**Background**

A small firm of machinists and fitters builds research machines to order, mostly for single customers. Plant research stations ask it for a greenhouse tomato robot: an arm on an electric carrier that drives between raised tomato gutters and looks at the trusses with a stereo camera. It is delivered for inspection. Picking tools may follow, so the arm needs its full payload from the start. About 12 a year are expected.

**Goals**

- Arm payload 10 kg at a reach of 1,300 mm.
- Reach trusses 0.6 to 1.8 m above the floor, up to 700 mm to either side of the lane's middle.
- Travel at 1.2 m/s, and turn on a radius of 1.5 m, measured at the carrier's middle.
- Run 2.5 hours at 700 W from a 48 V battery.
- Cross a 25 mm hose with every wheel on the ground.
- Stand without power on a wet 5° ramp, arm folded.
- People work in the lanes: stop functions to PL d of ISO 13849-1, and no tipping in a dead stop with the arm stretched out.
- Parts and labour under 60,000 euros each.

**Constraints**

- Lanes are 1,500 mm wide, and the robot must stay inside them while it corrects its course.
- The lift between houses takes 1,500 mm of length and 200 kg.
- Tool face: ISO 9409-1-50-4-M6.
- The customer's camera is 175 mm wide, 30 high and 33 deep, with two M3 threads 20 mm apart underneath.
- Damp air, dripping water and leaf dust.
- The firm's own fitters must be able to open and repair every joint of the arm.
- Twelve a year won't pay for press tools or moulds. The deburring trough takes parts up to about 300 mm; longer ones are brushed by hand.

# The design

## Loads from truss, lane and ramp

The payload gives 10 x 9.81 x 1.3 = 128 N m at the shoulder. With the arm's own weight I estimate 253 N m there, 114 at the elbow and 20 at the wrist. The mass budget is 155 kg, but a sum over the pieces comes nearer to 177 kg, so I size the carrier on 188 kg with payload and a second scanner. In the worst case the two front wheels carry everything: 188 x 9.81 / 2 = 922 N each. The ramp asks 188 x 9.81 x sin 5° x 0.182 m = 29 N m of all wheels together.

## How high the shoulder must stand

With the arm's foot on the 440 mm high lid, the shoulder lies at 621 mm. A truss at 1.8 m is then 1,179 mm higher, which leaves √(1,300² − 1,179²) = 548 mm sideways. That is too short for 700. A pedestal puts the foot at 612 mm and the shoulder at 793, which leaves 822 mm.

The pedestal stands over the front axle, on the side plates that also carry the front wheels, and leaves the battery lid free. The price is pitching. The carrier without its arm, 144 kg centred about 377 mm behind that axle, holds 533 N m against the 253 of a stretched arm. That is enough at rest, but not in every stop.

## Turning inside 1.5 m

The wheelbase is 756 mm. Steering only the front wheels, by about 17°, gives 0.756 / tan 17° = 2.5 m. Skid steering must scrub the tyres sideways: at a friction of 0.7 that takes 0.7 x 188 x 9.81 x 0.378 = 488 N m, while the wheels' lasting torque gives 4 x 35 / 0.182 x 0.505 = 388. So both axles steer, 17° in front and 14° behind: 0.756 / (tan 17° + tan 14°) = 1.36 m. Steered alike, they also move the carrier sideways to the row.

Each axle has one bought electric rack with two tie rods. A wheel at its peak of 80 N m pulls 440 N, 103 mm from its kingpin. That is 45 N m, or 567 N at the 80 mm steering arm, against the rack's rated 1,200 N.

## Driving a wheel that steers and swings

A rigid frame would lift a wheel off the floor when another climbs a hose. Each wheel therefore hangs on a welded swing arm that pivots 260 mm inboard of the tyre's middle. Its 7° lift the wheel by 33 mm. The 922 N make 240 N m at the pivot, and the rubber springs sit only 43.5 mm above it, so they and the pivot see 5.5 kN. A 12 mm bulkhead inside the tub takes this couple from side plate to side plate.

The gear motor is 200 mm long. Fixed to the swing arm behind a reducer whose input lies 242 mm above the floor, it would reach from 320 mm off the middle in to 120. There it would hit the side plate, whose outer face is at 227 and whose lower edge is 222 mm above the floor. So the four motors lie under the tub, with 30 mm between the tails of each pair, and cardan shafts in rubber boots lead to a 3 to 1 reducer at each wheel. That gives 13 x 3 x 0.9 = 35 N m a wheel, 140 in all. Each rear reducer carries a 50 N m spring-applied brake, so either one has the torque for the ramp.

## A tub as frame

A welded frame would need its pivot and motor faces machined after welding, and a separate box for the electrics: two costs that the aim of 60,000 euros can do without. Instead a folded 3 mm aluminium tub, 850 x 430 x 139 mm, is frame and box in one. Four identical 12 mm side plates take the concentrated loads. The controller cabinet stands on a rack over the rear axle, where its weight works against pitching.

## Six joints the fitters can open

A sealed bought arm would rule out repair in house. I build the joints from bought frameless motors, strain wave gears of 100 to 1 and crossed roller bearings. One large size throughout would be simplest, but each wrist joint would gain about 2.1 kg of bought parts: 3 x 2.1 x 9.81 x 1.2 = 74 N m more at the shoulder, 327 in all. Three sizes it is.

| Joint | Needed | Lasting, motor x 100 x 0.7 | Peak |
|---|---|---|---|
| Base, shoulder | 253 N m at the shoulder | 260 | 330 |
| Elbow | 114 | 115 | 150 |
| Three wrists | 20 | 29 | 54 |

The gears' average ratings, 281, 140 and 51 N m, lie above the lasting torques. Each joint is a cartridge that leaves its housing through the mouth once the next link is unscrewed, so no bonded tube has to be parted. The upper arm tube, 110 mm across with 4 mm walls at its ends, sees about 253,000 / 34,000 mm³ = 7.4 MPa beside its screw holes. Even four times that at their edges is under half of the roughly 70 MPa that 6063-T6 bears in fatigue, so strength doesn't set its diameter.

When power fails, a pin stops a toothed star, and the rotor slips on between friction linings. At the shoulder it slips at 3.8 x 100 = 380 N m, 1.5 times the load.

## Stopping with the arm out

At full speed the robot has ½ x 188 x 1.43² = 192 J. I estimate that 26 J tip it with 10 kg stretched forward. The wheel drivers therefore hold 0.3 m/s, which is 8 J, unless the robot drives forwards and the safety board reports the arm folded. A laser scanner and two stop buttons end on a safety relay, which starts a ramp of 0.15 g. From full speed that takes 0.7 m of the scanner's 1.3 m field. Whether the rest covers the response times and the bumper, 92 mm ahead of the scanner, has to be worked out. With the arm out the field shrinks to 0.4 m, though the arm reaches 1.3, and nothing watches the way back. A second scanner must look backwards, and both fields must cover the moving arm; their size has to be worked out.

## Cables through and round the joints

Power, brake line and data run through the hollow joints from board to board. Their cores twist freely, and each lead that crosses a joint has one plug that passes the cable tube. The brake line is a core of its own, so a falling arm can't hold its brakes open with what its motors generate. The camera's lead hangs outside, and a spring reel takes up its slack.

## Making twelve a year

Tub, lids, cabinet and plates are laser cut and folded, which needs no tools of their own. The seven arm housings are hollow and blended; milled from solid they would be mostly chips, and dies would never pay back, so they are sand cast in A356 and milled at the seats. The joints' lids and the camera bracket are printed in PA12. Joint cases are turned, and the swing arms are welded with their bush seats reamed in line afterwards. Tub, cabinet, their lids and other long pieces exceed the trough, so their edges are brushed.

## Assembly and service

Each axle is built with its side plates, motors and rack, raised round the tub and screwed on. Battery, pedestal, rack, swing arms and wheels follow. The arm grows from its foot outward. For service the tub's lid unlatches and slides out forwards under the pedestal, once the two aerials are unscrewed by hand and the camera's lead is held aside.

## Check against the brief

- Payload and reach: not shown yet. With the payload's centre at 1,300 mm, 3% is to spare at the shoulder and 1% at the elbow, but on estimated weights. The loads must be summed from the pieces, and any joint that then falls short given a stronger motor. A centre 50 mm farther out adds 5 N m, which the elbow can hold only for a short time. Heating in a long hold is to be tested.
- Trusses: met, 822 mm sideways at 1.8 m and 1,286 at 0.6.
- Speed: met forwards with the arm folded, 1.43 m/s; otherwise the drivers hold 0.3. In reverse the 1.2 m/s stay missed until the second scanner allows them. Turning: met, about 1.36 m.
- Running time: met, 48 x 50 x 0.8 / 700 = 2.7 h with a fifth of the battery's capacity lost. One of 40 Ah would be about 5 kg lighter, but would fall just short once it had lost a tenth: 48 x 40 x 0.9 / 700 = 2.47 h.
- Hose: not shown yet. The load at rest takes part of the 33 mm of travel, so the springs' stiffness has to be worked out and tested.
- Ramp: the torque is there. Wet grip, which I estimate lasts to 9°, is to be tested. With the arm stretched downhill it ends near 6° even when dry. Wet, it ends near 9° x (533 − 253) / 533 = 4.7°, as the arm takes load off the braked rear wheels; this is to be tested too. The inertial sensor therefore has safe tilt outputs: beyond 2.5° the safety relay stops carrier and arm unless the arm is folded. Rolling out from 0.3 m/s adds less than 1°, and a hose under one axle tilts the robot by only 1.9°. That leaves 0.6°, or 8 mm over the wheelbase, for the front springs to sink under the stretched arm; whether the robot then crosses a hose without being stopped must be worked out from their stiffness and tested. While the pendant's key is held, the arm can be folded again.
- PL d: not met yet, as no stop function covers the way back or the arm's whole reach. Scanner, inertial sensor, safety relay and safety board are rated for it; the level of the whole chain is to be calculated and tested.
- Tipping: 8 J against an estimated 26, to be tested. A collision at full speed is left to the scanner to prevent.
- Width: met, 1,178 mm straight and about 1,320 at full lock on full bump. Length: met, about 1,355 mm with the cable loop behind. Whether the second scanner finds room between the rear steering rack and that loop, with a free view, is to be checked. Mass: met, 155 to 177 kg, or about 178 with the second scanner.
- Tool face: met, four M6 on a 50 mm circle, spigot 63, recess 31.5, pin hole 6. Camera: met, on its two M3 threads. Its bracket covers the tool face, so a picking tool beside the camera needs another bracket, which isn't in the model yet.
- Damp and dust: joints and tub are sealed, but the cabinet breathes through filters. These let damp air in, so the units inside are bought with coated boards. To be tested.
- Repair: met only for changing cartridges. To open one down to its gear, the fitters must first loosen the encoder ring and the thin ball bearing that are bonded on the cable tube; that is to be tested. To change the brake linings, they must also part the brake hub from the rotor shaft, on which it is bonded. All three need a fixing that comes off cold; it has to be worked out, for the first two on a tube wall of only 0.5 to 1 mm.
- Cost: not costed; parts and labour, with the castings' patterns, must be added up before release. Folded sheet, sand castings, printed lids and bought drives serve it.

Three weak spots remain. All joints at peak would draw 82 A from a 60 A supply, so moves must be planned within it. The force sensor's range is 100 N and 10 N m. The payload alone uses 98 N, so with the camera it goes slightly over, and a payload centred more than 100 mm from the sensor exceeds the moment too; the sensor bears ten times its range, but no longer measures there. Picking at full payload needs one with a wider range. At full lock on full bump the front cardan joint clears its knuckle by an estimated 0.9 mm. If the summed tolerances use that up, the knuckle's bore must grow before release.

## Not yet fit for lanes with people

The model that follows still lacks the rear scanner with the wider fields and the fixing that comes off cold. Both hold up its release.

design.py (build123d, millimetres) builds the pieces and their assembly, and ends with product, the parts list, where each made piece names the folder of its shop programs. Its other words: bodies: what moves as one, the first standing still; joins: how the copies of a body hold; joints: a tree, each at 0 in the pose drawn; stops: copies that meet at the end of a range; loops: pins that close a linkage; couples: gears, screws, belts and cables; rolls: how it runs on the floor; cables: drawn only; order: each copy with the way it comes from, and how far; show: about six seconds of the product at work; along: threaded on before the wire is fixed; slings: cloth or cord fast to two bodies; bends: pressed aside as the other moves; yearly: how many are made in a year; spec: the ratings, loads, sizes and flows of such a product; drives: what moves each axis; tools: tool points with their payload. Part 1 of 5:

FILE: design.py
"""Greenhouse tomato robot: a six-axis arm of 1300 reach with a stereo camera, on a carrier with four driven and steered wheels. The arm stands over the front axle, at -x."""
import math
from functools import cache
from types import SimpleNamespace as Sizes

from build123d import *


# ---- Screws and fits
PITCH = {3: 0.5, 4: 0.7, 5: 0.8, 6: 1, 8: 1.25, 10: 1.5, 12: 1.75, 16: 1.5, 20: 1.5, 32: 1.5}
CLEAR = {3: 3.4, 4: 4.5, 5: 5.5, 6: 6.6, 8: 9, 10: 11}
CAP_HEAD = {3: 5.5, 4: 7, 5: 8.5, 6: 10, 8: 13, 10: 16}
SUNK_HEAD = {3: 6.72, 4: 8.96, 5: 11.2, 6: 13.44, 8: 17.92}
BUTTON_HEAD = {3: 5.7, 4: 7.6, 5: 9.5, 6: 10.5, 8: 14}
HEX_KEY = {3: 2.5, 4: 3, 5: 4, 6: 5, 8: 6, 10: 8}
SHOULDER_SCREW = {8: (6, 11, 13, 5.5), 10: (8, 13, 16, 7), 12: (10, 16, 18, 8)}  # ISO 7379: thread, its length, head, its height
NUT = {4: (7, 3.2, 1.8), 5: (8, 4.7, 1.5), 6: (10, 5.2, 1.8)}  # across flats, hexagon, collar
LEAD = 0.5  # lead-in chamfer of bores and spigots
SLIP = 0.04  # play of a spigot in its register
WIDE_SLIP = 0.12  # the same in a milled housing
STRETCH, MOST_STRETCH = 0.021, 2.4  # a rubber ring is smaller than its seat by this share, and by this much at most
RING_PRESS = 0.01  # interference of a ball bearing's outer ring, K6
GEAR_SLIP = 0.01  # play of each seat that centres a strain wave gear, gauged to the ring that it takes: cup and circular spline are concentric within 0.02
WAVE_PRESS = 0.015  # interference of the wave generator on its seat, which is ground with the journals
RING_SLIP = 0.02  # play of what is bonded on a cable tube or a brake hub
NIP = 0.2  # a crossed roller bearing's rings stand this far proud of their seats, so that the screws clamp steel and not the seats' faces
BOND = 0.06  # play of a bonded seat
JOURNAL = 0.006  # interference of a ball bearing's inner ring on the rotor shaft, k5
BUSH_PRESS, KEY_PRESS = 0.08, 0.02  # interference of a polymer bush or plug, and of a key in its seat
SEAL_PRESS, LIP_PRESS = 0.2, 0.6  # a shaft seal in its bore, and its lip on the shaft
SINK = 0.2  # a countersunk head lies this far under a round face
BEND = 3.2  # a cable's bends, in diameters
GLAND = {16: Sizes(flats=19, thread=8, high=25, bore=10, nut=(20, 4)), 20: Sizes(flats=25, thread=8, high=27, bore=13, nut=(26, 6))}
BALL = {6005: (25, 47, 12), 6701: (12, 18, 4), 6702: (15, 21, 4), 6704: (20, 27, 4), 6803: (17, 26, 5), 6805: (25, 37, 7), 6806: (30, 42, 7)}
SHAFT_CLIP = {16: Sizes(t=1, groove=15.2, slot=1.1, edge=1.2, lug=3.7, back=2.2), 19: Sizes(t=1.2, groove=18, slot=1.3, edge=1.5, lug=3.9, back=2.5),
              25: Sizes(t=1.2, groove=23.9, slot=1.3, edge=1.7, lug=4.4, back=3)}  # DIN 471

# ---- Arm: axes and pose
BASE_RISE, UPPER_ARM, FOREARM = 180.7, 612.7, 571.55
SHOULDER_OFFSET, FOREARM_OFFSET, WRIST_OFFSET = 176, 39.3, 174.15
WRIST_RISE, TOOL_REACH = 119.85, 116.55
BASE_TURN, ARM_LIFT, ELBOW_FOLD, WRIST_TILT, WRIST_TURN = 52.4, 30.1, 130.5, 1, 15.6
JOINT_GAP, BAND_T = 1, 1.5  # between a housing and the next link; the flat ring over that gap
LID_SLANT, LID_WALL, RIM_T = 14, 2.5, 8
BOARD_T, BOARD_RISE, COVER_T, OVERHANG = 1.6, 21, 2, 1  # OVERHANG: of the magnets past the stator
STAR_RISE, STAR_T, STAR_TEETH, STAR_GAP, LINING_T = 7, 2, 4, 32, 0.5  # STAR_GAP: degrees that the star turns each way before a tooth meets the pin
PIN_Z = STAR_RISE + STAR_T / 2
THRUST_T, SLEEVE_FLAT, WAVES = 1, 0.8, 3  # the brake's thrust plate, the two flats that turn it, and the waves of its spring
BRAKE_NUT = Sizes(t=3, pitch=1, slot=(3, 1.5))  # slot: wide and deep, for a hook spanner
PIN_D, PIN_STROKE, PIN_OUT, STAR_CLEAR = 4, 3, 1, 0.5  # the pulled pin stands PIN_OUT out of its solenoid, and STAR_CLEAR off the star, as the read head does
FLAT, WASHER_T = 0.5, 0.5  # depth of the rotor shaft's flats; its wave washer as fitted
LID_SEAL = Sizes(inset=2.6, cord=2, groove_w=2.4, groove_h=1.4, rim_w=5, rim_h=3.5, sweep=2.7)  # sponge cord squeezed by 30 per cent
LID_SCREW_L = 12  # the shortest of the lids' screws
SCREW_SEAL = Sizes(d=6.35, bore=3.05, t=1.2, room=7)  # under each lid screw's head; room: its counterbore
RING_T, RING_LIP, LUG_PITCH, LUG_T = 3, 0.8, 22, 2  # encoder rings; the feet of read head and solenoid
SOLENOID, READ_HEAD = (16, 12, 14), (9, 14, 18.5)
FLANGE_FLOOR, FLANGE_FILLET = 4, 1.5  # the floor of an output flange's counterbores, and the root of its seal's land
LINER_T, LINER_L = 1, 25  # the sleeve on which the twisting cores leave a cable tube
HEAD_TURN, SOLENOID_TURN = 180, 90

# Four lanes lie round a drive board's hole, each with its sockets on top, lying down, and a notch for their leads at its end
LANES = Sizes(branch=45, signal=135, tube=225, motor=315)
# Plugs. reach: from the socket's pins to where the cores leave the plug; high: their height over the board; core: their diameter; slot: what the plug passes; pins: their holes
XT60 = Sizes(name="XT60", reach=28.5, pitch=7.2, high=4.2, wide=16.6, core=3.4, pins=2.7)  # 30 A, 60 A peak; cores of 4 mm2
XT30 = Sizes(name="XT30", reach=21, pitch=5, high=2.6, wide=14.4, core=2, pins=1.9)  # 15 A, 30 A peak; 1.5 mm2
MICRO_FIT = Sizes(name="Micro-Fit", reach=18, pitch=3, high=2.3, wide=10.8, core=2, pins=1.02, peg=(4.32, 3))  # 12.5 A, latched; 1.5 mm2; it passes a bore of 9.5. peg: ahead of the pins, and its hole
MR60 = Sizes(name="MR60", reach=28, pitch=6, high=4.2, core=2.8, pins=2.7, slot=(23, 9))  # 30 A, 60 A peak; 2.5 mm2
MR30 = Sizes(name="MR30", reach=22, pitch=3.5, high=2.6, core=2, pins=1.9, slot=(15, 7))  # 15 A, 30 A peak; 1.5 mm2
SIGNAL = Sizes(u=7, reach=4.5, high=2.2, core=2, wide=7.2, encoder=-0.5, brake=9.8)  # 1.25 pitch: PicoBlade for the bus, JST GH for the others; encoder, brake: their places across the lane
NOTCH_FROM, NOTCH_R = 3, 2  # a notch begins this far behind its plug


def joint(**sizes):
    """One joint size with the heights of its stack, measured from the housing's mouth toward the lid."""
    j = Sizes(**sizes)
    j.r = j.d / 2
    j.ball, j.tube_ball = BALL[j.rotor_bearing], BALL[j.tube_bearing]
    j.tube_d, j.seat_d = j.tube_ball[0], j.tube_ball[1] - 2  # seat_d: the shaft under wave generator and brake hub
    j.roller_z = LEAD + j.ring_t
    j.roller_top = j.roller_z + j.roller[2]
    j.seat_z = j.roller_z + NIP + j.flange_t
    j.hub_z = j.roller_z + 2
    j.tube_z = j.hub_z + 3
    j.cup_z = j.roller_top + j.plate_t
    j.spline_top = j.cup_z + j.cup_l
    j.spline_z = j.spline_top - j.spline_w
    j.clip = SHAFT_CLIP[j.seat_d]
    j.clip_z = j.spline_z - j.clip.t
    j.shaft_z = j.clip_z - j.clip.edge
    j.front_z = j.spline_top + j.lip_t + WASHER_T  # lip_t: the motor case under the wave washer
    j.stack_z = j.front_z + j.ball[2] + OVERHANG + j.shoulder_t  # shoulder_t: the shaft between front bearing and magnets
    j.stack_top = j.stack_z + j.stack
    j.rear_z = j.stack_top + OVERHANG + 1
    j.pilot_z = j.stack_top + j.winding + 0.5
    j.cover_top = j.rear_z + j.ball[2] + 2
    j.cover_z = j.cover_top - COVER_T
    j.brake_z = j.cover_top - 1.5
    j.star_z = j.cover_top + STAR_RISE
    j.thrust_z = j.star_z - LINING_T - THRUST_T
    j.spring_z = j.thrust_z - j.spring.fitted
    j.shaft_top = j.star_z + STAR_T + LINING_T
    j.ring_z = j.shaft_top + 1
    j.tube_top = j.ring_z + j.tube_ball[2] + RING_T
    j.board_z = j.cover_top + BOARD_RISE
    j.motor_case_d, j.post_pcd = j.stator_d + 14, j.stator_d + 7
    j.case_pcd = (j.case_d + j.flange_d) / 2
    j.lid_pcd = j.d - j.rim_w - j.wall
    j.land_d, j.seal_d = j.race_d - 6, j.race_d + 6
    j.web_d = j.spline_pcd - CAP_HEAD[j.spline_screws[0]]
    j.leads_r = (j.stator_d + j.gap_d) / 4 - 1
    j.leads_u = math.sqrt(j.leads_r ** 2 - j.lane ** 2)
    j.lining_d, j.neck_d = j.star_d - 2 * PIN_STROKE - 1, j.tube_ball[1] + 4
    j.lug_r = j.star_d / 2 + STAR_CLEAR + PIN_OUT
    return j


# rated: the motor's lasting torque through 100 to 1 at 70 per cent; peak: the controller's limit. gear_nm: the gear's average and peak ratings.
# spring: the brake's wave spring. It presses the star between two linings of friction 0.35, and the nut is set on a torque gauge until the star slips at slip_nm, then locked. Through 100 to 1 that is
# 380, 170 and 38 N m without the gear's friction, 1.5, 1.5 and 1.9 times the 253, 114 and 20 that the loaded arm weighs, and 543, 243 and 54 with it, under the gear's momentary 841, 369 and 143.
# The springs are squeezed 1.5 to 1.8 and stay 1.2 from flat, so 0.25 of wear costs a sixth of the torque. boss_nm: the tightening torque of the cup's screws, class 12.9; boss_pins: two hardened pins beside them
# hub_nm: the tightening torque of the output flange's screws, whose whole pull the hub's lip carries
LARGE = joint(name="large", d=151, wall=5, top=88, lid_seat=58, lid_edge=13, cord_in=1.2, lid_screws=(6, 30), rim_w=11, blend=4, band_w=11.5, spigot_d=137, spigot_l=13, radial=(4, 12, 12),
              case_d=127, flange_d=146, flange_t=4, ring_t=7, case_screws=(4, 16, 16), roller=(80, 120, 16), race_d=99, plate_t=4, web_t=6,
              gear=32, spline_d=110, spline_w=14, spline_pcd=100, spline_screws=(5, 30, 12), pitch_d=81.28, cup_l=37.8, boss=(52, 26, 7), boss_pcd=40, boss_screws=(8, 20, 8), boss_nm=40, pin_pcd=45, boss_pins=(5, 16),
              hub_pcd=68, hub_screws=(6, 25, 8), hub_nm=12, dowel=(6, 12), lip_t=1.5, shoulder_t=3,
              stator_d=85, stack=36, winding=5.5, gap_d=63, rotor_bore=51, rotor_bearing=6806, tube_bearing=6704, shaft_bore=21, tube_bore=18,
              star_d=50, sleeve_d=30, nut_d=38, slip_nm=3.8, spring=Sizes(d=42, t=0.65, free=3.7, fitted=2, newtons=300),
              board_d=104, grommet=(20, 15), lane=25, pins_u=-11.5, arch=18, branch_plug=XT60, tube_plug=XT60, motor_plug=MR60,
              rated=260, peak=330, speed=120, motor_nm=3.75, gear_nm=(281, 433), roller_kn=42.1, grams=dict(spline=445, cup=178, wave=267, outer=402, inner=298, stack=520, coils=170, rotor=283))
MEDIUM = joint(name="medium", d=116, wall=4.5, top=64, lid_seat=45, lid_edge=11, cord_in=3.3, lid_screws=(4, 45), rim_w=10, blend=4, band_w=11.5, spigot_d=103, spigot_l=13, radial=(4, 12, 12),
               case_d=96, flange_d=112, flange_t=3.5, ring_t=5.5, case_screws=(3, 12, 16), roller=(60, 90, 13), race_d=74, plate_t=4, web_t=5,
               gear=25, spline_d=85, spline_w=10, spline_pcd=75, spline_screws=(4, 20, 12), pitch_d=63.5, cup_l=31.8, boss=(40, 20, 5), boss_pcd=30, boss_screws=(6, 16, 8), boss_nm=16, pin_pcd=34, boss_pins=(4, 12),
               hub_pcd=50, hub_screws=(5, 20, 8), hub_nm=6.5, dowel=(6, 12), lip_t=1, shoulder_t=2.5,
               stator_d=76, stack=19, winding=5, gap_d=57, rotor_bore=46, rotor_bearing=6805, tube_bearing=6702, shaft_bore=16, tube_bore=14,
               star_d=44, sleeve_d=25, nut_d=32, slip_nm=1.7, spring=Sizes(d=36, t=0.45, free=3.8, fitted=2, newtons=160),
               board_d=90, grommet=(16, 12), lane=22, pins_u=-11, arch=8, branch_plug=XT60, tube_plug=XT30, motor_plug=MR30,
               rated=115, peak=150, speed=180, motor_nm=1.65, gear_nm=(140, 204), roller_kn=24.3, grams=dict(spline=210, cup=84, wave=126, outer=173, inner=127, stack=187, coils=125, rotor=131))
SMALL = joint(name="small", d=90, wall=4, top=56, lid_seat=35.5, lid_edge=9, cord_in=0.7, lid_screws=(3, 60), rim_w=9, blend=3, band_w=8.5, spigot_d=78, spigot_l=10, radial=(3, 10, 8),
              case_d=71, flange_d=86, flange_t=3.5, ring_t=5.5, case_screws=(3, 12, 6), roller=(40, 65, 10), race_d=52, plate_t=3.5, web_t=4,
              gear=17, spline_d=60, spline_w=6.5, spline_pcd=54, spline_screws=(3, 16, 12), pitch_d=43.18, cup_l=27.9, boss=(28, 14, 3.5), boss_pcd=21, boss_screws=(4, 12, 8), boss_nm=4.8, pin_pcd=23.5, boss_pins=(2.5, 10),
              hub_pcd=32, hub_screws=(4, 20, 6), hub_nm=3, dowel=(4, 10), lip_t=1, shoulder_t=2.5,
              stator_d=50, stack=14, winding=4, gap_d=35, rotor_bore=26, rotor_bearing=6803, tube_bearing=6701, shaft_bore=13, tube_bore=11,
              star_d=34, sleeve_d=20, nut_d=26, slip_nm=0.38, spring=Sizes(d=27, t=0.3, free=3, fitted=1.5, newtons=47),
              board_d=66, grommet=(12, 8), lane=16.5, pins_u=-7.5, arch=10, branch_plug=XT30, tube_plug=MICRO_FIT, motor_plug=MR30,
              rated=29, peak=54, speed=180, motor_nm=0.42, gear_nm=(51, 70), roller_kn=10.6, grams=dict(spline=75, cup=30, wave=45, outer=93, inner=67, stack=69, coils=43, rotor=49))

# Arm tubes: each end is bored from raw_wall to wall, and bonded with epoxy on a spigot; the screws clock it, draw it home and back the bond up. radial: screw size, length, count. Walls and spigots
UPPER_TUBE = Sizes(d=110, wall=4, raw_wall=5, band_w=11.5, spigot_l=35, screw_z=6.9, radial=(4, 10, 8))
FORE_TUBE = Sizes(d=88.9, wall=3.2, raw_wall=4, band_w=8.5, spigot_l=28, screw_z=5, radial=(3, 8, 8))
CONE_SEAT = Sizes(**{**vars(UPPER_TUBE), "spigot_l": 20})
TUBE_PLAY, SPIGOT_WALL = 0.1, 7
CONE_L, CONE_WALL = 36, 5  # the wall of its spigot

# Housings. out: from the branch's axis to the mouth; reach: from the joint's axis to the branch's end face; neck: the branch's diameter there
BASE = Sizes(j=LARGE, out=84, reach=SHOULDER_OFFSET - 84 - JOINT_GAP, neck=LARGE.d, tube=None)
SHOULDER = Sizes(j=LARGE, out=BASE.out, reach=103, neck=115, tube=UPPER_TUBE)
ELBOW = Sizes(j=MEDIUM, out=68, reach=64, neck=114, tube=UPPER_TUBE)
KNEE = Sizes(j=MEDIUM, out=SHOULDER_OFFSET - FOREARM_OFFSET - ELBOW.out - JOINT_GAP, reach=63, neck=114, tube=CONE_SEAT, crown=59, crown_edge=52)
WRIST_3 = Sizes(j=SMALL, out=62, reach=WRIST_RISE - 62 - JOINT_GAP, neck=SMALL.d, tube=None)
WRIST_1 = Sizes(j=SMALL, out=66, reach=50, neck=91, tube=FORE_TUBE)
WRIST_2 = Sizes(j=SMALL, out=WRIST_3.out, reach=WRIST_OFFSET - FOREARM_OFFSET - WRIST_1.out - JOINT_GAP, neck=SMALL.d, tube=None)
UPPER_TUBE_L = UPPER_ARM - SHOULDER.reach - ELBOW.reach
FORE_TUBE_L = FOREARM - KNEE.reach - CONE_L - WRIST_1.reach

FOOT_D, FOOT_H, FOOT_RIM, FOOT_PCD, FOOT_CABLE_Z = 190, BASE_RISE - BASE.out - JOINT_GAP, 16, 170, 34
NICHE = Sizes(apex=75, half_angle=50, side=40, floor=19, seat=11, bore=14)  # a vee over each of the foot's bolts
NICHE_R = 9  # its root, which the cutter leaves round
FOOT_PIN, FOOT_SLOT, FOOT_BUSH, ARM_CABLE, FOOT_CABLE_END = 8, 10, 20, 12, -45  # a locating hole and a slot; the cable's slit bush, whose hole passes the plugs; where its jacket ends
TOOL_L = TOOL_REACH - WRIST_3.out - JOINT_GAP
TOOL_SPIGOT, TOOL_RECESS, TOOL_PCD, TOOL_STEP, TOOL_PIN = 63, 31.5, 50, 6.5, 6  # ISO 9409-1-50-4-M6
TOOL_ROOM, TOOL_WEB, TOOL_PLUG_Z, TOOL_PLUG_PITCH = 68, (22.5, 27), 17, 1
SENSOR = Sizes(d=60, h=16, screws=4, pcd=TOOL_PCD, turn=22.5, terminal=20)
BRACKET_W, BRACKET_T, BRACKET_NECK, BRACKET_TOP = 88, 10, 34, 93
CAMERA = (175, 30, 33)  # wide, high, deep
CAMERA_AHEAD, CAMERA_SCREWS = 28, 20

# ---- Carrier
AXLE_X, TRACK, TYRE_R, TYRE_W, LUG_H, LUGS = 378, 1010, 182, 166, 13, 14
RIM_R, BEAD_R, WELL_R, RIM_W, RIM_T_STEEL = 87.5, 76, 66, 156, 2.5  # 6 inch bead seat
WHEEL_PCD, WHEEL_FACE, WHEEL_DISC, WHEEL_PILOT = 90, 514, 4, 60
TUB = Sizes(l=850, w=430, h=139, t=3, z=278)
DECK = Sizes(l=856, w=436, h=13, t=2, z=440)  # the tub's lid
SIDE_T, SIDE_TOP = 12, 408
CORNER_R = 14  # the pedestal angle is bent over this corner, and would crack in a tighter bend
SIDE_IN = TUB.w / 2
SIDE_OUT = SIDE_IN + SIDE_T
# Side plate, measured from its axle toward the carrier's end
SIDE_EDGE = ((-173, 272, 5), (-173, 392, 5), (-157, SIDE_TOP, 5), (131, SIDE_TOP, CORNER_R), (131, 240, 8), (110, 222, 8), (-105, 222, 8))
SIDE_EYE = (99, 371, 32)  # lashing hole
SIDE_BOLTS = ((-162, 381), (-162, 338), (-162, 297), (-107, 297), (-82, 345))
BULKHEAD = Sizes(t=12, x=30, low=286, post=35, bar=16)  # carries the wheels' moment from side plate to side plate
HORN_BOLTS = ((121, 309.5), (121, 256.5))  # at the rear they hold the steering rack's ears
RACK_BOLTS, RACK_BOLT_Z = (-68, -17, 34), 400
LATCH_X, LATCH_Z, LATCH_PITCH = 257, 365, 24
ANGLE = Sizes(t=8, r=CORNER_R, w=40, back=-91, drop=329, top_screws=(-75, -25, 25, 75), end_screws=(385, 343))
UPRIGHT = Sizes(w=184, t=28, web=14, rib=6, foot=8, ribs=(-37, 37), screw_u=246.5, screws=(-74, -56, -19, 19, 56, 74))
BEAM = Sizes(w=160, h=80, l=450, top=612, pitch=40, wall=6, side=3, floor=4, web=3, boss=13)  # wall: the top one
RAIL = Sizes(w=40, h=40, l=2 * SIDE_OUT, top=542, at=(314, 438, 478, 602), wall=2.5, side=2, floor=2, web=2, boss=12)
RACK_T = 5
CLEAT = ((628, 491), (641, 491, 3), (641, 512, 3), (649, 512, 3), (649, 460, 3), (641, 460, 3), (641, 481, 3), (607, 481, 3))  # for a cable's spare turns
RACK_EDGE = ((294, 392, 3), (294, RAIL.top, 3), (628, RAIL.top, 3), *CLEAT, (470, 410, 10), (440, 392, 5))
RACK_SPARE = 356  # a hole for a further rail
RACK_WINDOWS = (((335, 446, 4), (335, 496, 4), (394, 496, 4), (369, 446, 4)), ((404, 446, 4), (434, 498, 4), (464, 446, 4)), ((472, 496, 4), (575, 496, 4), (497, 452, 4)))
CABINET = Sizes(l=280, w=456, h=208, t=1.5, x=440, lid_h=22, gap=3)
CABINET_POSTS = [(x - CABINET.x, y) for x in (RAIL.at[0], RAIL.at[2]) for y in (-190, 190)]
VENT = Sizes(w=146, t=8, x=-64, z=80, hole=116, pitch=105, slot=8.5, slot_pitch=12.5, slot_l=118, arch=1.3, sunk=2, notch=(12, 8, 18))  # sunk: the fins under the frame; notch: for a fingernail, long, wide and over the middle
GLAND_PLATE = Sizes(w=74, h=150, x=94, z=93, screws=[(x, z) for x in (-28, 28) for z in (-67, 0, 67)])
HANDLE = Sizes(pitch=140, out=42, d=18, z=101)
PENDANT = Sizes(l=231, w=300, h=26, x=420, y=-22, foot=6, magnet=22, stud=6)
FITTING = Sizes(w=25, t=12, flange=40, flange_t=2, x=80, z=284, near=112, far=218, first=20, pitch=18, far_gap=10)
NOSE = Sizes(t=2, top=415, out=85, brow=398, chin=357, back=372, screws=(-120, -40, 40, 120), screw_z=385, aerial=(58, 170), ledge=24, top_x=15, top_screws=(-160, -80, 0, 80, 160))
AERIAL = Sizes(jack=10, stud=6, lean=17, l=112)
BUMPER = Sizes(d=28, wall=2, x=-650, z=(250, 178), straight=235, bend_r=140, bend=22, end=135)
HORN_EDGE = ((-446, 222, 6), (-446, 318, 6), (-507, 318, 6), (-520, 262, 30), (-643, 262), (-643, 166), (-585, 172, 40), (-500, 222, 40))
HORN_T = 8
SHELF = Sizes(t=3, z=244, l=118)
SCANNER = Sizes(d=100, h=62, x=-572, pitch=60)
HOOD = Sizes(t=3, z=315, w=150, tip=-640, screw_z=342, screws=(-50, 50))
END_Z, CABINET_Z = 335, 80  # of the glands and sockets in the end walls
FRONT_GLANDS = {"stop": (-150, 16), "left aerial": (-120, 16), "scanner": (-90, 16), "inertial": (120, 16), "right aerial": (150, 16)}  # y and thread
REAR_GLANDS = {"power": (-110, 20), "safety": (110, 16), "data": (145, 16), "rear left": (-75, 16), "rear right": (75, 16)}  # the last two for the hub brakes
CABINET_GLANDS = {"power": (-120, 20), "safety": (-75, 16), "pendant": (-35, 16), "data": (40, 16)}
PANEL = Sizes(d=32, deep=30, z=348, switch_x=160, socket_x=0, arm_y=120)  # main switch and charging socket on the tub's far wall, between the wheels; the arm's socket on the cabinet
USB = Sizes(d=20, deep=22, y=90)  # the camera's socket under the nose
REEL = Sizes(d=84, w=30, x=-521, z=291, screw_r=17, screws=(-50, 10), spout=28, spout_d=12, turn=120)  # takes up the camera's lead; on the far bumper horn
MOTOR_GLAND, STEERING_GLAND = (303, 188), (238, 60)  # x and y in the tub's floor

# Swing arm: u is the distance from the carrier's middle plane, e that from an axle toward its end of the carrier
PIVOT_U, PIVOT_Z, BUMP = 245, 330, 7  # BUMP: degrees, which lift the wheel by 33
BUSH = Sizes(pin=12, pin_l=10, d=14, seat=14.01, l=8, flange=1, flange_d=20, end_play=0.2)  # of the pivots and kingpins, which are shoulder screws; seat: H7
LEG = Sizes(d=28, wall=2, x=55, z=388, start=254, bend_r=42, slope=54, first=5, last=138)
CHEEK = Sizes(t=8, low=303, nose=340, top=371, weld=48)
WEB = Sizes(t=4, l=86, tongue=76, shoulder=18, u=320, z=312, slope=25)
TOP_PLATE = Sizes(w=146, t=6, z0=355, z1=405, buffer_x=32, buffer_z=373.5, buffer_d=36, bolt_z=384)
HUB_PLATE = Sizes(u=350, t=8, w=104, low=120, ears=146, neck=10, tip=48, notch=(60, 33), drain=8.5)  # neck, tip, notch: from the bend's corner; the kingpin's key passes the notch
BLOCK = Sizes(l=2 * (LEG.x - CHEEK.t / 2 - BUSH.flange - BUSH.end_play), h=44, t=28, pitch=28, seat=19)

# Steering
KINGPIN_U = 402
LUG = Sizes(t=8, w=76, r=15, gap=86)
KNUCKLE = Sizes(t=24, h=LUG.gap - 2 * (BUSH.flange + BUSH.end_play), back=42, shoulder=28, tip=22, bore=55, pcd=72)  # the bore clears the cardan joint at full lock on full bump
STEERING = {-1: Sizes(name="front", e=82, z=265, arm=80, drop=22), 1: Sizes(name="rear", e=160, z=345, arm=100, drop=0)}  # each rack's axis; the outer ball's distance from the kingpin and under the axle
STEER_RACK = Sizes(d=36, bar=20, flats=16, ball_u=276, tip=12, stroke=24, pitch=58, flange=(74, 12), nose=(28, 6), hole=38, case=(56, 40), motor=(52, 120), drop=48, cable=8)  # its ends show; all between them
GAITER = Sizes(d=34, root=26, wall=1.5, cuff=6, end=262, folds=5)
TIE_ROD_D = 16
ROD_END = Sizes(ball=20, bore=8, wide=24, neck=11, face=14, head=28, rim=8, thread=10, reach=30, stud=18)

# Wheel drive: gear motor under the tub, cardan shaft in its boot, hub reducer on the arm, cardan joint on the kingpin's axis, axle
SHAFT_IN, SHAFT_OUT = (252, 260), (300, 242)  # u and z of the cardan shaft's two crosses
SHAFT_JOINT = Sizes(d=32, ear=14, pin=8, inside=19, gap=13.5, hub=22, flats=14, stubs=(72, 47))  # DIN 808, 16 x 32; gap, hub, stubs: from the cross
WHEEL_JOINT = Sizes(d=40, ear=18, pin=10, inside=24, gap=17, hub=28, flats=19, stub=77, square=20, socket=38)  # DIN 808, 20 x 40
MOTOR = Sizes(w=88, h=54, z=250, head=45, d=52, l=155, tail=45, screws=(72, 36), out=(24, 40), cable=10)
REDUCER = Sizes(d=96, chest_u=320, pilot=40, screws=[(x, y) for x in (-36, 36) for y in (-10, 22)], input=(24, 26), output=(32, 38), ratio=3, gears=(324, 12))
HUB_BRAKE = Sizes(w=106, top=212, top_u=295, foot_u=279, flange=(126, 269, 158, 6), sump=(102, 284, 289, 119), plug=(324, 138, 26),  # flange: wide, u, z, thick; sump: wide, u above and below, z
                  cable=5, outlet=(30, 185))
BOOT = Sizes(d=60, root=50, seat=50, wall=2, cuff=10, band=8, folds=6)
COLLAR = Sizes(d=42, bore=34, play=0.2)
WHEEL_BALL, WHEEL_SEAL, BEARING_U, BEARING_SPACE, HUB_SPACER = BALL[6005], (30, 47, 7), 448, 16, 12
BEARING_END = BEARING_U + 2 * WHEEL_BALL[2] + BEARING_SPACE
BEARING_HOUSING = Sizes(d=60, bore=43, flange_d=84, flange_t=8, spigot=3)  # the wheel bearings' housing
AXLE_FROM, AXLE_COLLAR = KINGPIN_U + WHEEL_JOINT.gap + 2, KINGPIN_U + WHEEL_JOINT.socket
HUB_END, CLIP = 540, Sizes(t=1.75, slot=2, groove=49.5)
KEY = Sizes(w=8, h=7, l=32, u=517, seat=4)  # DIN 6885
STOP_BOX, STOP_LID, STOP_NECK = (72, 68, 52), 22, 22
STOP_SCREW = Sizes(inset=8, well=7.5, deep=4, head=6, high=2.5)  # the lid's four captive screws

# Units: length, width, height. All that is in the tub and the cabinet
BATTERY = Sizes(l=410, w=290, h=122, x=15, strap_w=30, strap_t=2, straps=(-110, 110), bolt_y=167, pad=(3, 2), rest=(25, 200, 30))  # pad: free and squeezed; rest: a rubber bar on each strap, under the lid
POLE = Sizes(d=16, h=8, x=BATTERY.l / 2 - 25, y=80, cable=8)
END_STOP = Sizes(t=3, w=80, foot=28, h=30, hole=17, pitch=50)
UNITS = {"Wheel driver": ((130, 100, 32), [(-325, 112), (330, -112)]), "Vehicle computer": ((150, 160, 60), [(-310, -82)]), "Safety relay": ((100, 58, 90), [(-310, 30)]),
         "Converter": ((130, 70, 36), [(330, -15)]), "Contactor": ((60, 60, 70), [(282, 135), (282, 70)]), "Precharge unit": ((30, 60, 30), [(331, 105)]), "Main fuse": ((36, 90, 36), [(372, 105)]),
         "Distributor": ((36, 100, 30), [(243, -112)])}
CABINET_UNITS = {"Arm supply": ((86, 230, 90), [(-64, 30)]), "Arm computer": ((74, 170, 40), [(95, 85)]), "Safety board": ((74, 150, 25), [(95, -95)]), "Brake resistor": ((86, 50, 30), [(-64, -135)])}
UNIT_INSET, IMU, IMU_X = 9, (40, 58, 22), -548

MID_BOTTOM = (Align.CENTER, Align.CENTER, Align.MIN)
MID_TOP = (Align.CENTER, Align.CENTER, Align.MAX)
FLIP = Rot(180, 0, 0)


# ---- Sketches and features that many pieces share
def sin(degrees):
    return math.sin(math.radians(degrees))


def cos(degrees):
    return math.cos(math.radians(degrees))


def outline(*corners, plane=Plane.XY):
    """A closed polygon; a corner's third number is its radius."""
    with BuildSketch(plane) as shape:
        with BuildLine():
            Polyline(*[c[:2] for c in corners], close=True)
        make_face()
        for x, y, radius in [c for c in corners if len(c) > 2]:
            fillet(shape.vertices().sort_by_distance((x, y, 0))[0], radius)
    return shape.sketch


def symmetric(*half, plane=Plane.XY):
    """An outline from its right half."""
    return outline(*half, *[(-c[0], *c[1:]) for c in half[::-1]], plane=plane)


def half_section(*corners, plane=Plane.XZ):
    """The (radius, height) section of a turned piece; a corner's third number is its chamfer."""
    points = []
    for before, corner, after in zip(corners[-1:] + corners[:-1], corners, corners[1:] + corners[:1]):
        at = Vector(corner[:2])
        points += [at + (Vector(to[:2]) - at).normalized() * corner[2] for to in (before, after)] if len(corner) > 2 else [at]
    return outline(*[(p.X, p.Y) for p in points], plane=plane)


def folded(*line, t, r, plane=Plane.XZ):
    """The section of a bent sheet: one face follows the line, and the metal lies to the left of it."""
    points = [Vector(p) for p in line]
    ways = [(b - a).normalized() for a, b in zip(points, points[1:])]
    near, far = [], []
    for p, a, b in zip(points, ways[:1] + ways, ways + ways[-1:]):
        q, turn = p + Vector(-a.Y - b.Y, a.X + b.X) * (t / (1 + a.dot(b))), a.cross(b).Z
        bent = abs(turn) > 1e-6
        near.append((p.X, p.Y, r + t * (turn > 0))[:2 + bent])
        far.append((q.X, q.Y, r + t * (turn < 0))[:2 + bent])
    return outline(*near, *far[::-1], plane=plane)


def fold_tray(l, w, h, t):
    """A floor with four walls, bent at a radius of one thickness; the long walls close the corners. The bead of sealant in each corner is left out"""
    extrude(folded((-l / 2, h), (-l / 2, 0), (l / 2, 0), (l / 2, h), t=t, r=t), w / 2 - 3 * t, both=True)
    extrude(folded((-w / 2, h), (-w / 2, 0), (w / 2, 0), (w / 2, h), t=t, r=t, plane=Plane.YZ), l / 2 - 3 * t, both=True)
    with Locations((0, 0, 3 * t)):
        with GridLocations(0, w - t, 1, 2):
            Box(l, t, h - 3 * t, align=MID_BOTTOM)
        with GridLocations(l - t, 0, 2, 1):
            Box(t, w - 2 * t - 1, h - 3 * t, align=MID_BOTTOM)


def facing(point, way):
    """A place whose z points out of a face."""
    return Location(Plane(point, z_dir=way))


def bolt_circle(pcd, count, z, start=None):
    start = 180 / count if start is None else start
    return [Rot(0, 0, start + k * 360 / count) * Pos(pcd / 2, 0, z) for k in range(count)]


def all_round(d, count, z):
    """Places that look outward from a cylinder."""
    return [at * Rot(0, 90, 0) for at in bolt_circle(d, count, z)]


def drill(places, d, depth):
    with Locations(*places):
        Cylinder(d / 2, depth, align=MID_TOP, mode=Mode.SUBTRACT)


def countersink(places, size, depth):
    """Clearance holes for ISO 10642 heads that lie flush with the places."""
    drill(places, CLEAR[size], depth)
    top = SUNK_HEAD[size] / 2 + 2
    with Locations(*[at * Pos(0, 0, 2) * Rot(0, 0, 45) for at in places]):
        Cone(1, top, top - 1, align=MID_TOP, mode=Mode.SUBTRACT)


def sleeve(outer, inner, z0, z1, mode=Mode.ADD):
    revolve(half_section((inner / 2, z0), (outer / 2, z0), (outer / 2, z1), (inner / 2, z1)), Axis.Z, mode=mode)


def hexagon(flats, z0, z1, mode=Mode.ADD):
    corners = [(flats / math.sqrt(3) * cos(a), flats / math.sqrt(3) * sin(a)) for a in range(0, 360, 60)]
    extrude(outline(*corners, plane=Plane.XY.offset(z0)), z1 - z0, dir=(0, 0, 1), mode=mode)


def oblong(l, w, radius, plane=Plane.XY):
    return outline(*[(a * l / 2, b * w / 2, radius) for a, b in ((-1, -1), (1, -1), (1, 1), (-1, 1))], plane=plane)


# ---- Arm: housings, lids, tubes. A housing's z points to its lid and its x along its branch.
ALONG_X = Plane((0, 0, 0), x_dir=(0, 1, 0), z_dir=(0, 0, -1))  # half sections that turn about x
TO_BRANCH = Rot(0, 90, 0)


def lid_plane(j, rise=0):
    return Plane((0, 0, j.lid_seat + rise), x_dir=(cos(LID_SLANT), 0, sin(LID_SLANT)), z_dir=(-sin(LID_SLANT), 0, cos(LID_SLANT)))


def lid_screws(j):
    """Place on the lid's seat, place of the head's underside and length of each lid screw."""
    found = []
    for at in bolt_circle(j.lid_pcd, j.lid_screws[0], 0, j.lid_screws[1]):
        seat = j.lid_seat + at.position.X * math.tan(math.radians(LID_SLANT))
        length = max(n for n in (8, 10, 12, 16, 20, 25, 30, 35, 40, 45) if n - 5 < j.top - 4 - seat)
        found.append((at * Pos(0, 0, seat), at * Pos(0, 0, seat + length - 5), max(length, LID_SCREW_L)))
    return found


def socket_screws(j):
    """The radial screws that hold a link on a joint's output flange; z = 0 is that joint's mouth."""
    return all_round(j.d - 2 * (BAND_T + SINK), j.radial[2], -JOINT_GAP - j.band_w / 2)


def tube_screws(tube):
    """The radial screws at a tube's end, which lies on z = 0."""
    return all_round(tube.d - 2 * SINK, tube.radial[2], tube.screw_z)


def cut_socket(j, at):
    """Register for an output flange, seat of the flat ring, and the screw holes under it."""
    face, r = -JOINT_GAP, j.spigot_d / 2
    plane, axis = Plane(at * Location(Plane.XZ)), Axis(at.position, Plane(at).z_dir)
    revolve(half_section((0, face), (r + LEAD, face), (r, face - LEAD), (r, face - j.spigot_l), (0, face - j.spigot_l), plane=plane), axis, mode=Mode.SUBTRACT)
    revolve(half_section((j.r - BAND_T, face), (j.r + 7, face), (j.r + 7, face - j.band_w), (j.r - BAND_T, face - j.band_w), plane=plane), axis, mode=Mode.SUBTRACT)
    countersink([at * p for p in socket_screws(j)], j.radial[0], j.r - r)


def tube_spigot_d(tube):
    return tube.d - 2 * tube.wall - TUBE_PLAY


def branch_bore(h):
    return tube_spigot_d(h.tube) - 2 * SPIGOT_WALL if h.tube else h.j.spigot_d - 5


def housing_skin(h, stock=0):
    """Barrel and branch, blended; the barrel runs on past the lid's seat, or ends in the knee's crown."""
    j = h.j
    with BuildPart() as skin:
        crown = (j.r, h.crown, h.crown_edge) if h is KNEE else (j.r, j.top + 15)
        revolve(outline((0, -h.out - stock), (j.r, -h.out - stock), crown, (0, crown[1]), plane=Plane.XZ), Axis.Z)
        revolve(half_section((0, 0), (j.r - 2.5, 0), (h.neck / 2, h.reach), (h.neck / 2, h.reach + stock), (0, h.reach + stock), plane=ALONG_X) if stock else
                half_section((0, 0), (j.r - 2.5, 0), (h.neck / 2, h.reach), (0, h.reach), plane=ALONG_X), Axis.X)
        if h is not KNEE:
            fillet([e for e in skin.edges() if e.geom_type == GeomType.BSPLINE], j.blend)
    return skin.part


def housing_room(h, stock=0, prints=5):
    """The hollow as it is cored: a thick ring stays at the mouth, and a rim under the lid."""
    j, low = h.j, -h.out - prints
    inner = j.r - j.wall
    mouth = (j.spigot_d - 5) / 2 if h is KNEE else j.case_d / 2 - stock  # stock: what the mill takes from the register
    ring_top = -h.out + (j.spigot_l + 2 if h is KNEE else j.seat_z + 11)
    far = h.reach + (h.tube.spigot_l if h.tube else 0) + prints
    with BuildPart() as room:
        crown = (inner, h.crown - j.wall, h.crown_edge - j.wall) if h is KNEE else (inner, j.top + 10)
        revolve(outline((0, low), (mouth, low), *[(r, ring_top) for r in sorted({mouth, mouth + stock})], (inner, ring_top + 4, 3), crown, (0, crown[1]), plane=Plane.XZ), Axis.Z)
        if h is not KNEE:
            split(bisect_by=lid_plane(j, -RIM_T), keep=Keep.BOTTOM)
            fillet(room.edges().filter_by(GeomType.ELLIPSE), 2.5)
            Cylinder(j.r - j.rim_w, j.top - 8 + prints, align=MID_BOTTOM)
        root = min(inner - 4, h.out - j.seat_z - 13) if h is not KNEE else inner - 4
        bore = branch_bore(h) / 2
        waist = [(min(root, h.neck / 2 - j.wall + 1), h.reach - 14), (bore, h.reach - 2)] if root > bore else [(root, j.r - 8), (bore, j.r + 1)]
        revolve(half_section((0, 0), (root, 0), *waist, (bore, far), (0, far), plane=ALONG_X), Axis.X)
    return room.part


def make_housing(h):
    j = h.j
    with BuildPart() as housing:
        add(housing_skin(h))
        if h is not KNEE:
            split(bisect_by=lid_plane(j), keep=Keep.BOTTOM)
        if h.tube:
            r, end = tube_spigot_d(h.tube) / 2, h.reach + h.tube.spigot_l
            revolve(half_section((0, h.reach), (r, h.reach), (r, end, LEAD), (0, end), plane=ALONG_X), Axis.X)
        add(housing_room(h), mode=Mode.SUBTRACT)
        if h.tube:
            drill([Pos(h.reach, 0, 0) * TO_BRANCH * at for at in tube_screws(h.tube)], h.tube.radial[0], h.tube.wall + SPIGOT_WALL + 1)
        else:
            cut_socket(j, Pos(h.reach + JOINT_GAP, 0, 0) * TO_BRANCH)
        if h is KNEE:
            cut_socket(j, Pos(0, 0, -h.out - JOINT_GAP) * FLIP)
        else:
            seat, r = -h.out + j.seat_z, j.flange_d / 2 + 0.2
            revolve(half_section((0, -h.out), (r + LEAD, -h.out), (r, -h.out + LEAD), (r, seat), (0, seat)), Axis.Z, mode=Mode.SUBTRACT)
            drill([at * FLIP for at in bolt_circle(j.case_pcd, j.case_screws[2], seat)], j.case_screws[0], 3 * j.case_screws[0])
            drill([seat * Pos(0, 0, 1) for seat, head, length in lid_screws(j)], 3, RIM_T + 2)
    return housing.part


def cord_line(j, out):
    """The area inside a line that runs so far outside the seal's cord. On the seat's high side, where the lid's edge rounds off, the cord is drawn in by cord_in."""
    r, shift = j.r - LID_SEAL.inset + out, LID_SEAL.sweep * j.cord_in
    with BuildSketch() as area:
        Circle(r)
        with Locations((-shift, 0)):
            Circle(r - j.cord_in + shift, mode=Mode.INTERSECT)
    return area.sketch


def lid_ring(j, outer, inner, low, high):
    """A ring that follows the seal's cord on the lid's slanted seat, from low to high above it."""
    with BuildPart() as ring:
        extrude(cord_line(j, outer), j.top)
        extrude(cord_line(j, inner), j.top, mode=Mode.SUBTRACT)
        split(bisect_by=lid_plane(j, low), keep=Keep.TOP)
        split(bisect_by=lid_plane(j, high), keep=Keep.BOTTOM)
    return ring.part


def make_joint_lid(j):
    inner, roof = j.r - LID_WALL - 0.3, j.top - 0.3 - LID_WALL
    with BuildPart() as room:
        revolve(outline((0, 0), (inner, 0), (inner, roof, j.lid_edge - LID_WALL), (0, roof), plane=Plane.XZ), Axis.Z)
        drill(bolt_circle(j.lid_pcd, j.lid_screws[0], j.top, j.lid_screws[1]), 2 * inner - j.lid_pcd + 2.2, j.top)  # leaves the screw bosses
        add(lid_ring(j, LID_SEAL.rim_w, LID_SEAL.inset - LID_SEAL.rim_w, -1, LID_SEAL.rim_h), mode=Mode.SUBTRACT)
    with BuildPart() as lid:
        revolve(outline((0, 0), (j.r + 0.3, 0), (j.r - 0.7, j.top - 1, j.lid_edge), (j.r / 2, j.top, 300), (0, j.top), plane=Plane.XZ), Axis.Z)
        add(room.part, mode=Mode.SUBTRACT)
        split(bisect_by=lid_plane(j), keep=Keep.TOP)
        add(lid_ring(j, LID_SEAL.groove_w / 2, -LID_SEAL.groove_w / 2, -1, LID_SEAL.groove_h), mode=Mode.SUBTRACT)
        drill([head * Pos(0, 0, 30) for seat, head, length in lid_screws(j)], SCREW_SEAL.room, 30 + SCREW_SEAL.t)
        drill([head for seat, head, length in lid_screws(j)], CLEAR[3], j.top)
    return lid.part


def make_lid_seal(j):
    return lid_ring(j, LID_SEAL.cord / 2, -LID_SEAL.cord / 2, LID_SEAL.groove_h - LID_SEAL.cord, LID_SEAL.groove_h)


def make_arm_tube(tube, length):
    r, seat, raw, deep = tube.d / 2, tube.d / 2 - tube.wall, tube.d / 2 - tube.raw_wall, tube.spigot_l + 1
    with BuildPart() as pipe:
        revolve(half_section((seat, 0, LEAD), (r, 0), (r, length), (seat, length, LEAD), (seat, length - deep), (raw, length - deep), (raw, deep), (seat, deep)), Axis.Z)
        for end in (Pos(), Pos(0, 0, length) * FLIP):
            countersink([end * at for at in tube_screws(tube)], tube.radial[0], tube.wall + 1)
    return pipe.part


def make_forearm_cone():
    big, small = CONE_SEAT, FORE_TUBE
    plug, seat, end = tube_spigot_d(small) / 2, big.spigot_l + 1, CONE_L + small.spigot_l
    with BuildPart() as cone:
        revolve(half_section((big.d / 2 - big.wall, 0, LEAD), (big.d / 2, 0), (big.d / 2, big.band_w + 0.5), (big.d / 2 + BAND_T, big.band_w + 0.5), (big.d / 2 + BAND_T, 21), (big.d / 2 - 2, 27),
                             (small.d / 2 + 3, 32), (small.d / 2, CONE_L), (plug, CONE_L), (plug, end, LEAD), (plug - CONE_WALL, end), (plug - CONE_WALL, 28), (big.d / 2 - big.wall, seat)), Axis.Z)
        countersink(tube_screws(big), big.radial[0], big.wall + 1)
        drill([Pos(0, 0, CONE_L) * at for at in tube_screws(small)], small.radial[0], small.wall + CONE_WALL + 1)
    return cone.part


def make_flat_ring(bore, width):
    with BuildPart() as band:
        inner, outer = (bore - min(STRETCH * bore, MOST_STRETCH)) / 2, bore / 2 + BAND_T + 0.3
        revolve(outline((inner, 0), (outer, 0, 0.6), (outer, width, 0.6), (inner, width), plane=Plane.XZ), Axis.Z)
    return band.part


def foot_cable():
    return facing((0, FOOT_D / 2 - 10, FOOT_CABLE_Z), (0, 1, 0))

def make_foot():
    j = LARGE
    with BuildPart() as foot:
        revolve(half_section((j.spigot_d / 2 - 2.5, 0, 1), (FOOT_D / 2, 0, 1), (FOOT_D / 2, FOOT_RIM), (FOOT_D / 2 - 4, FOOT_RIM + 5), (j.r + 1, FOOT_H - j.band_w - 8), (j.r, FOOT_H - j.band_w - 3),
                             (j.r, FOOT_H), (j.spigot_d / 2 - 2.5, FOOT_H)), Axis.Z)
        revolve(half_section((0, 0), (FOOT_PCD / 2 - 12, 0), (FOOT_PCD / 2 - 12, 30), (j.spigot_d / 2 - 2.5, 60), (0, 60)), Axis.Z, mode=Mode.SUBTRACT)
        cut_socket(j, Pos(0, 0, FOOT_H + JOINT_GAP))
        far, wide = NICHE.apex + NICHE.side * cos(NICHE.half_angle), NICHE.side * sin(NICHE.half_angle)
        for at in bolt_circle(0, 4, NICHE.floor):
            extrude(outline((NICHE.apex, 0, NICHE_R), (far, -wide), (far, wide), plane=Plane(at)), FOOT_H, dir=(0, 0, 1), mode=Mode.SUBTRACT)
        drill(bolt_circle(FOOT_PCD, 4, NICHE.floor), NICHE.bore, NICHE.floor - NICHE.seat)
        drill(bolt_circle(FOOT_PCD, 4, NICHE.seat), CLEAR[8], NICHE.seat)
        drill([foot_cable() * Pos(0, 0, 6)], FOOT_BUSH, 25)
        drill([Pos(0, FOOT_PCD / 2, 0) * FLIP], FOOT_PIN + 0.02, 10)
        with BuildSketch():
            with Locations((0, -FOOT_PCD / 2)):
                SlotOverall(FOOT_SLOT, FOOT_PIN + SLIP, rotation=90)
        extrude(amount=10, mode=Mode.SUBTRACT)
    return foot.part


TOOL_FACE_Z, SENSOR_Z = -JOINT_GAP - TOOL_L, -TOOL_WEB[1] - SENSOR.h


def sensor_screws(z):
    return bolt_circle(SENSOR.pcd, SENSOR.screws, z, SENSOR.turn)


def make_tool_body():
    """z = 0 is the last joint's mouth. The force sensor hangs under its web; its skirt goes round the tool flange and doesn't touch it."""
    j, end, room = SMALL, TOOL_FACE_Z + TOOL_STEP, TOOL_ROOM / 2
    with BuildPart() as body:
        revolve(half_section((room, -JOINT_GAP), (j.r, -JOINT_GAP), (j.r, end, 1.5), (room, end, LEAD), (room, -TOOL_WEB[1]), (SENSOR.terminal / 2 + 0.05, -TOOL_WEB[1], LEAD),
                             (SENSOR.terminal / 2 + 0.05, -TOOL_WEB[0]), (room, -TOOL_WEB[0])), Axis.Z)
        cut_socket(j, Pos())
        drill(sensor_screws(-TOOL_WEB[0]), CLEAR[4], TOOL_WEB[1] - TOOL_WEB[0])
        drill([facing((0, -j.r, -TOOL_PLUG_Z), (0, -1, 0))], 8, j.r - room + 1)
    return body.part


def make_tool_flange():
    """Screwed to the force sensor and to nothing else, so that every load on the tool goes through it; the tool face looks to -z."""
    face, r, top = TOOL_FACE_Z, TOOL_SPIGOT / 2, SENSOR_Z + 2
    with BuildPart() as flange:
        revolve(half_section((0, SENSOR_Z), ((SENSOR.d + SLIP) / 2, SENSOR_Z), ((SENSOR.d + SLIP) / 2, top, 0.3), (r, top, 0.3), (r, face, LEAD), (TOOL_RECESS / 2, face, LEAD),
                             (TOOL_RECESS / 2, face + TOOL_STEP), (0, face + TOOL_STEP)), Axis.Z)
        drill([at * FLIP for at in bolt_circle(TOOL_PCD, 4, face)], 6, SENSOR_Z - face)
        drill([Pos(TOOL_PCD / 2, 0, face) * FLIP], TOOL_PIN + 0.02, 7)
        drill([at * FLIP for at in sensor_screws(face)], CAP_HEAD[4] + 0.7, 5)
        drill([at * FLIP for at in sensor_screws(face)], CLEAR[4], SENSOR_Z - face)
    return flange.part


def camera_screws():
    return [facing((BRACKET_TOP - 6, y, CAMERA_AHEAD), (-1, 0, 0)) for y in (-CAMERA_SCREWS / 2, CAMERA_SCREWS / 2)]


def make_camera_bracket():
    """Lies on the tool face, z = 0, and reaches up along x."""
    w, neck = BRACKET_W / 2, BRACKET_NECK / 2
    with BuildPart() as bracket:
        extrude(oblong(BRACKET_W, BRACKET_W, 32), BRACKET_T)
        extrude(outline((w - 8, 0), (BRACKET_TOP - 8, 0), (BRACKET_TOP, 8), (BRACKET_TOP, CAMERA_AHEAD + 14, 3), (BRACKET_TOP - 6, CAMERA_AHEAD + 14, 2), (BRACKET_TOP - 6, 17, 3), (w + 2, 17, 5), (w - 8, BRACKET_T), plane=Plane.XZ), neck, both=True)
        extrude(oblong(34, 10, 4.5, Plane.XY.shift_origin((w + 22, 0, 0))), 20, mode=Mode.SUBTRACT)  # window for the camera's lead
        countersink(bolt_circle(TOOL_PCD, 4, BRACKET_T), 6, BRACKET_T)
        drill(camera_screws(), CLEAR[3], 6)
    return bracket.part


def make_camera():
    """Looks along z, with its underside on x = 0."""
    wide, high, deep = CAMERA
    with BuildPart() as camera:
        extrude(oblong(high, wide, 13, Plane((high / 2, 0, -deep / 2))), deep)
        fillet(camera.faces().sort_by(Axis.Z)[0].edges(), 7)
        extrude(oblong(high - 5, wide - 5, 11, Plane((high / 2, 0, deep / 2))), -0.6, mode=Mode.SUBTRACT)
        drill([Pos(high / 2, y, deep / 2) for y in (-60, 60)], 18, 4)
        drill([facing((0, y, 0), (-1, 0, 0)) for y in (-CAMERA_SCREWS / 2, CAMERA_SCREWS / 2)], 3, 8)
    return camera.part


def make_camera_lens():
    with BuildPart() as lens:
        revolve(outline((0, 0), (9, 0), (9, 1.5), (4, 3), (0, 3), plane=Plane.XZ), Axis.Z)
    return lens.part


# ---- Joint cartridge; many of its pieces are drawn at their height in the stack
def make_gear_case(j):
    """Its web passes over the output hub, so that it goes on after the gear is meshed."""
    seat, room, web, top = (j.roller[1] + GEAR_SLIP) / 2, j.spline_pcd / 2 + CAP_HEAD[j.spline_screws[0]] / 2 + 1, j.spline_z - j.web_t, j.spline_z + j.spline_w / 2 - 0.25
    r, waist, face, register = (j.case_d - WIDE_SLIP) / 2, j.spline_d / 2 + 3.5, j.roller_z + NIP, (j.spline_d + GEAR_SLIP) / 2
    with BuildPart() as case:
        revolve(half_section((seat, face, LEAD), (j.flange_d / 2, face, 0.3), (j.flange_d / 2, j.seat_z, 0.3), (r, j.seat_z), (r, j.roller_top + 4), (waist, j.roller_top + 10), (waist, top, 0.3),
                             (register, top, LEAD), (register, j.spline_z), (j.web_d / 2, j.spline_z), (j.web_d / 2, web), (room, web), (room, j.roller_top), (seat, j.roller_top)), Axis.Z)
        drill(bolt_circle(j.case_pcd, j.case_screws[2], j.seat_z), CLEAR[j.case_screws[0]], j.flange_t)
        drill(bolt_circle(j.spline_pcd, j.spline_screws[2], j.spline_z, 0), CLEAR[j.spline_screws[0]], j.web_t)
    return case.part


def make_pressure_plate(j):
    size = j.case_screws[0]
    with BuildPart() as plate:
        revolve(half_section((j.seal_d / 2, LEAD, LEAD), (j.flange_d / 2, LEAD, 0.3), (j.flange_d / 2, j.roller_z, 0.3), (j.seal_d / 2, j.roller_z, 0.3)), Axis.Z)
        holes = [at * FLIP for at in bolt_circle(j.case_pcd, j.case_screws[2], LEAD)]
        drill(holes, CAP_HEAD[size] + 0.7, size + 0.2)
        drill(holes, CLEAR[size], j.ring_t)
    return plate.part


def boss_pins(j, z):
    return bolt_circle(j.pin_pcd, 2, z, 45)


def make_output_hub(j):
    """Carries the flexspline and, on a shoulder, the cable tube. It ends NIP short of the output flange, so that the two clamp the roller bearing's inner ring."""
    pilot, bore, seat, land, low = (j.boss[1] - GEAR_SLIP) / 2, (j.tube_d + RING_SLIP) / 2, (j.roller[0] - GEAR_SLIP) / 2, j.web_d / 2 - 0.5, j.hub_z + NIP
    with BuildPart() as hub:
        revolve(half_section((j.tube_bore / 2, low, LEAD), (seat, low, LEAD), (seat, j.roller_top), (land, j.roller_top), (land, j.cup_z - 0.8, 0.3), (j.boss[0] / 2, j.cup_z - 0.8), (j.boss[0] / 2, j.cup_z),
                             (pilot, j.cup_z), (pilot, j.cup_z + 3, 0.3), (bore, j.cup_z + 3, 0.3), (bore, j.tube_z), (j.tube_bore / 2, j.tube_z)), Axis.Z)
        for pcd, (size, length, count) in ((j.boss_pcd, j.boss_screws), (j.hub_pcd, j.hub_screws)):
            drill(bolt_circle(pcd, count, j.cup_z), size, j.cup_z - low)
        drill([Pos(j.hub_pcd / 2, 0, j.cup_z)], j.dowel[0] - 0.02, j.cup_z - low)
        drill(boss_pins(j, j.cup_z), j.boss_pins[0] - 0.02, j.cup_z - low)
    return hub.part


def make_output_flange(j):
    """Full thickness from the rim to inside its screws, which lie in counterbores: the arm's tilting moment gives under 20 MPa at the land's root."""
    low, r, bore, land, pilot = -JOINT_GAP - j.spigot_l, (j.spigot_d - WIDE_SLIP) / 2, j.tube_d / 2, j.land_d / 2, (j.roller[0] - SLIP) / 2
    head = CAP_HEAD[j.hub_screws[0]] + 0.5
    recess = (j.hub_pcd - head) / 2 - 2
    with BuildPart() as flange:
        revolve(half_section((bore, -FLANGE_FLOOR, 1), (recess - 1, -FLANGE_FLOOR), (recess, low), (r, low, LEAD), (r, -JOINT_GAP, 0.3), (land, -JOINT_GAP), (land, j.roller_z, 0.3),
                             (pilot, j.roller_z), (pilot, j.hub_z, LEAD), (bore, j.hub_z, LEAD)), Axis.Z)
        fillet(flange.faces().filter_by(Plane.XY).sort_by_distance((r - 1, 0, -JOINT_GAP + 1))[0].inner_wires()[0].edges(), FLANGE_FILLET)
        drill([at * FLIP for at in bolt_circle(j.hub_pcd, j.hub_screws[2], low)], head, -FLANGE_FLOOR - low)
        drill(bolt_circle(j.hub_pcd, j.hub_screws[2], j.hub_z), CLEAR[j.hub_screws[0]], j.hub_z + FLANGE_FLOOR)
        drill([Pos(j.hub_pcd / 2, 0, j.hub_z)], j.dowel[0] + 0.02, j.dowel[1] / 2 + 1)
        drill(all_round(2 * r, j.radial[2], -JOINT_GAP - j.band_w / 2), j.radial[0], j.radial[1] - 1)
    return flange.part


def make_motor_case(j):
    low, r, bore, coil = j.spline_z + j.spline_w / 2 + 0.25, j.spline_d / 2 + 3.5, (j.stator_d + BOND) / 2, j.stator_d / 2 - 1.2
    floor, seat, lip, register = j.stack_z - j.winding - 1, j.ball[1] / 2, j.front_z - WASHER_T, (j.spline_d + GEAR_SLIP) / 2
    with BuildPart() as case:
        revolve(half_section((register, low, LEAD), (r, low, 0.3), (r, j.stack_z), (j.motor_case_d / 2, j.stack_z + 2), (j.motor_case_d / 2, j.cover_z, 0.3), (bore, j.cover_z, 0.3), (bore, j.stack_z),
                             (coil, j.stack_z), (coil, floor), (seat, floor, 0.3), (seat, lip), (seat - 2, lip), (seat - 2, j.spline_top), (register, j.spline_top)), Axis.Z)
        drill([at * FLIP for at in bolt_circle(j.spline_pcd, j.spline_screws[2], j.spline_top, 0)], j.spline_screws[0], j.spline_screws[1] - j.web_t - j.spline_w + 3 * PITCH[j.spline_screws[0]])
        drill(bolt_circle(j.post_pcd, 4, j.cover_z), 3, 10)
    return case.part


def lug_screws(r, angle, z):
    return [Rot(0, 0, angle) * Pos(r, y, z) for y in (-LUG_PITCH / 2, LUG_PITCH / 2)]


def cover_screws(j, z):
    """The screws of the read head and of the brake solenoid."""
    return lug_screws(j.lug_r, HEAD_TURN, z) + lug_screws(j.lug_r, SOLENOID_TURN, z)


def on_lane(j, lane, u, out=0, z=0):
    """A place u along one of the board's lanes, and out from its middle."""
    return Rot(0, 0, lane) * Pos(u, -j.lane - out, z)


def leads_place(j):
    """Where the phases leave the windings."""
    return Rot(0, 0, LANES.motor - math.degrees(math.asin(j.lane / j.leads_r))) * Pos(j.leads_r, 0, 0)


def leads_slot(j):
    """In the motor cover; the motor's plug passes it."""
    with BuildSketch() as slot:
        with Locations(leads_place(j)):
            SlotOverall(*j.motor_plug.slot, rotation=90)
    return slot.sketch


def make_motor_cover(j):
    seat, pilot = (j.ball[1] - RING_PRESS) / 2, (j.stator_d + BOND - SLIP) / 2  # that play moves the wave generator by 0.006 at most
    with BuildPart() as cover:
        revolve(half_section((seat, j.rear_z, 0.3), (seat + 2.5, j.rear_z), (seat + 2.5, j.pilot_z), (pilot, j.pilot_z, 0.3), (pilot, j.cover_z), (j.motor_case_d / 2, j.cover_z), (j.motor_case_d / 2, j.cover_top, 0.3),
                             (seat - 1.5, j.cover_top), (seat - 1.5, j.rear_z + j.ball[2]), (seat, j.rear_z + j.ball[2])), Axis.Z)
        drill(bolt_circle(j.post_pcd, 4, j.cover_top), CLEAR[3], COVER_T)
        drill(cover_screws(j, j.cover_top), 3, j.cover_top - j.pilot_z)
        extrude(leads_slot(j), j.cover_top, mode=Mode.SUBTRACT)
    return cover.part


def shaft_flats(j):
    """From and to of the seats of wave generator and brake hub."""
    return (j.shaft_z, j.spline_top - 0.3), (j.brake_z, j.shaft_top)


def flatted_bore(j, play):
    with BuildSketch() as bore:
        Circle((j.seat_d + play) / 2)
        with Locations(((j.seat_d + play) / 2 - FLAT, 0)):
            Rectangle(2 * FLAT, j.seat_d, align=(Align.MIN, Align.CENTER), mode=Mode.SUBTRACT)
    return bore.sketch


def ground_seats(j):
    """Diameter, from and to of the wave generator's seat and of the two journals."""
    journal, shoulder = j.ball[0] + JOURNAL, shaft_flats(j)[0][1]
    return (j.seat_d + WAVE_PRESS, j.clip_z + j.clip.slot, shoulder), (journal, shoulder, j.front_z + j.ball[2]), (journal, j.rear_z, j.brake_z)
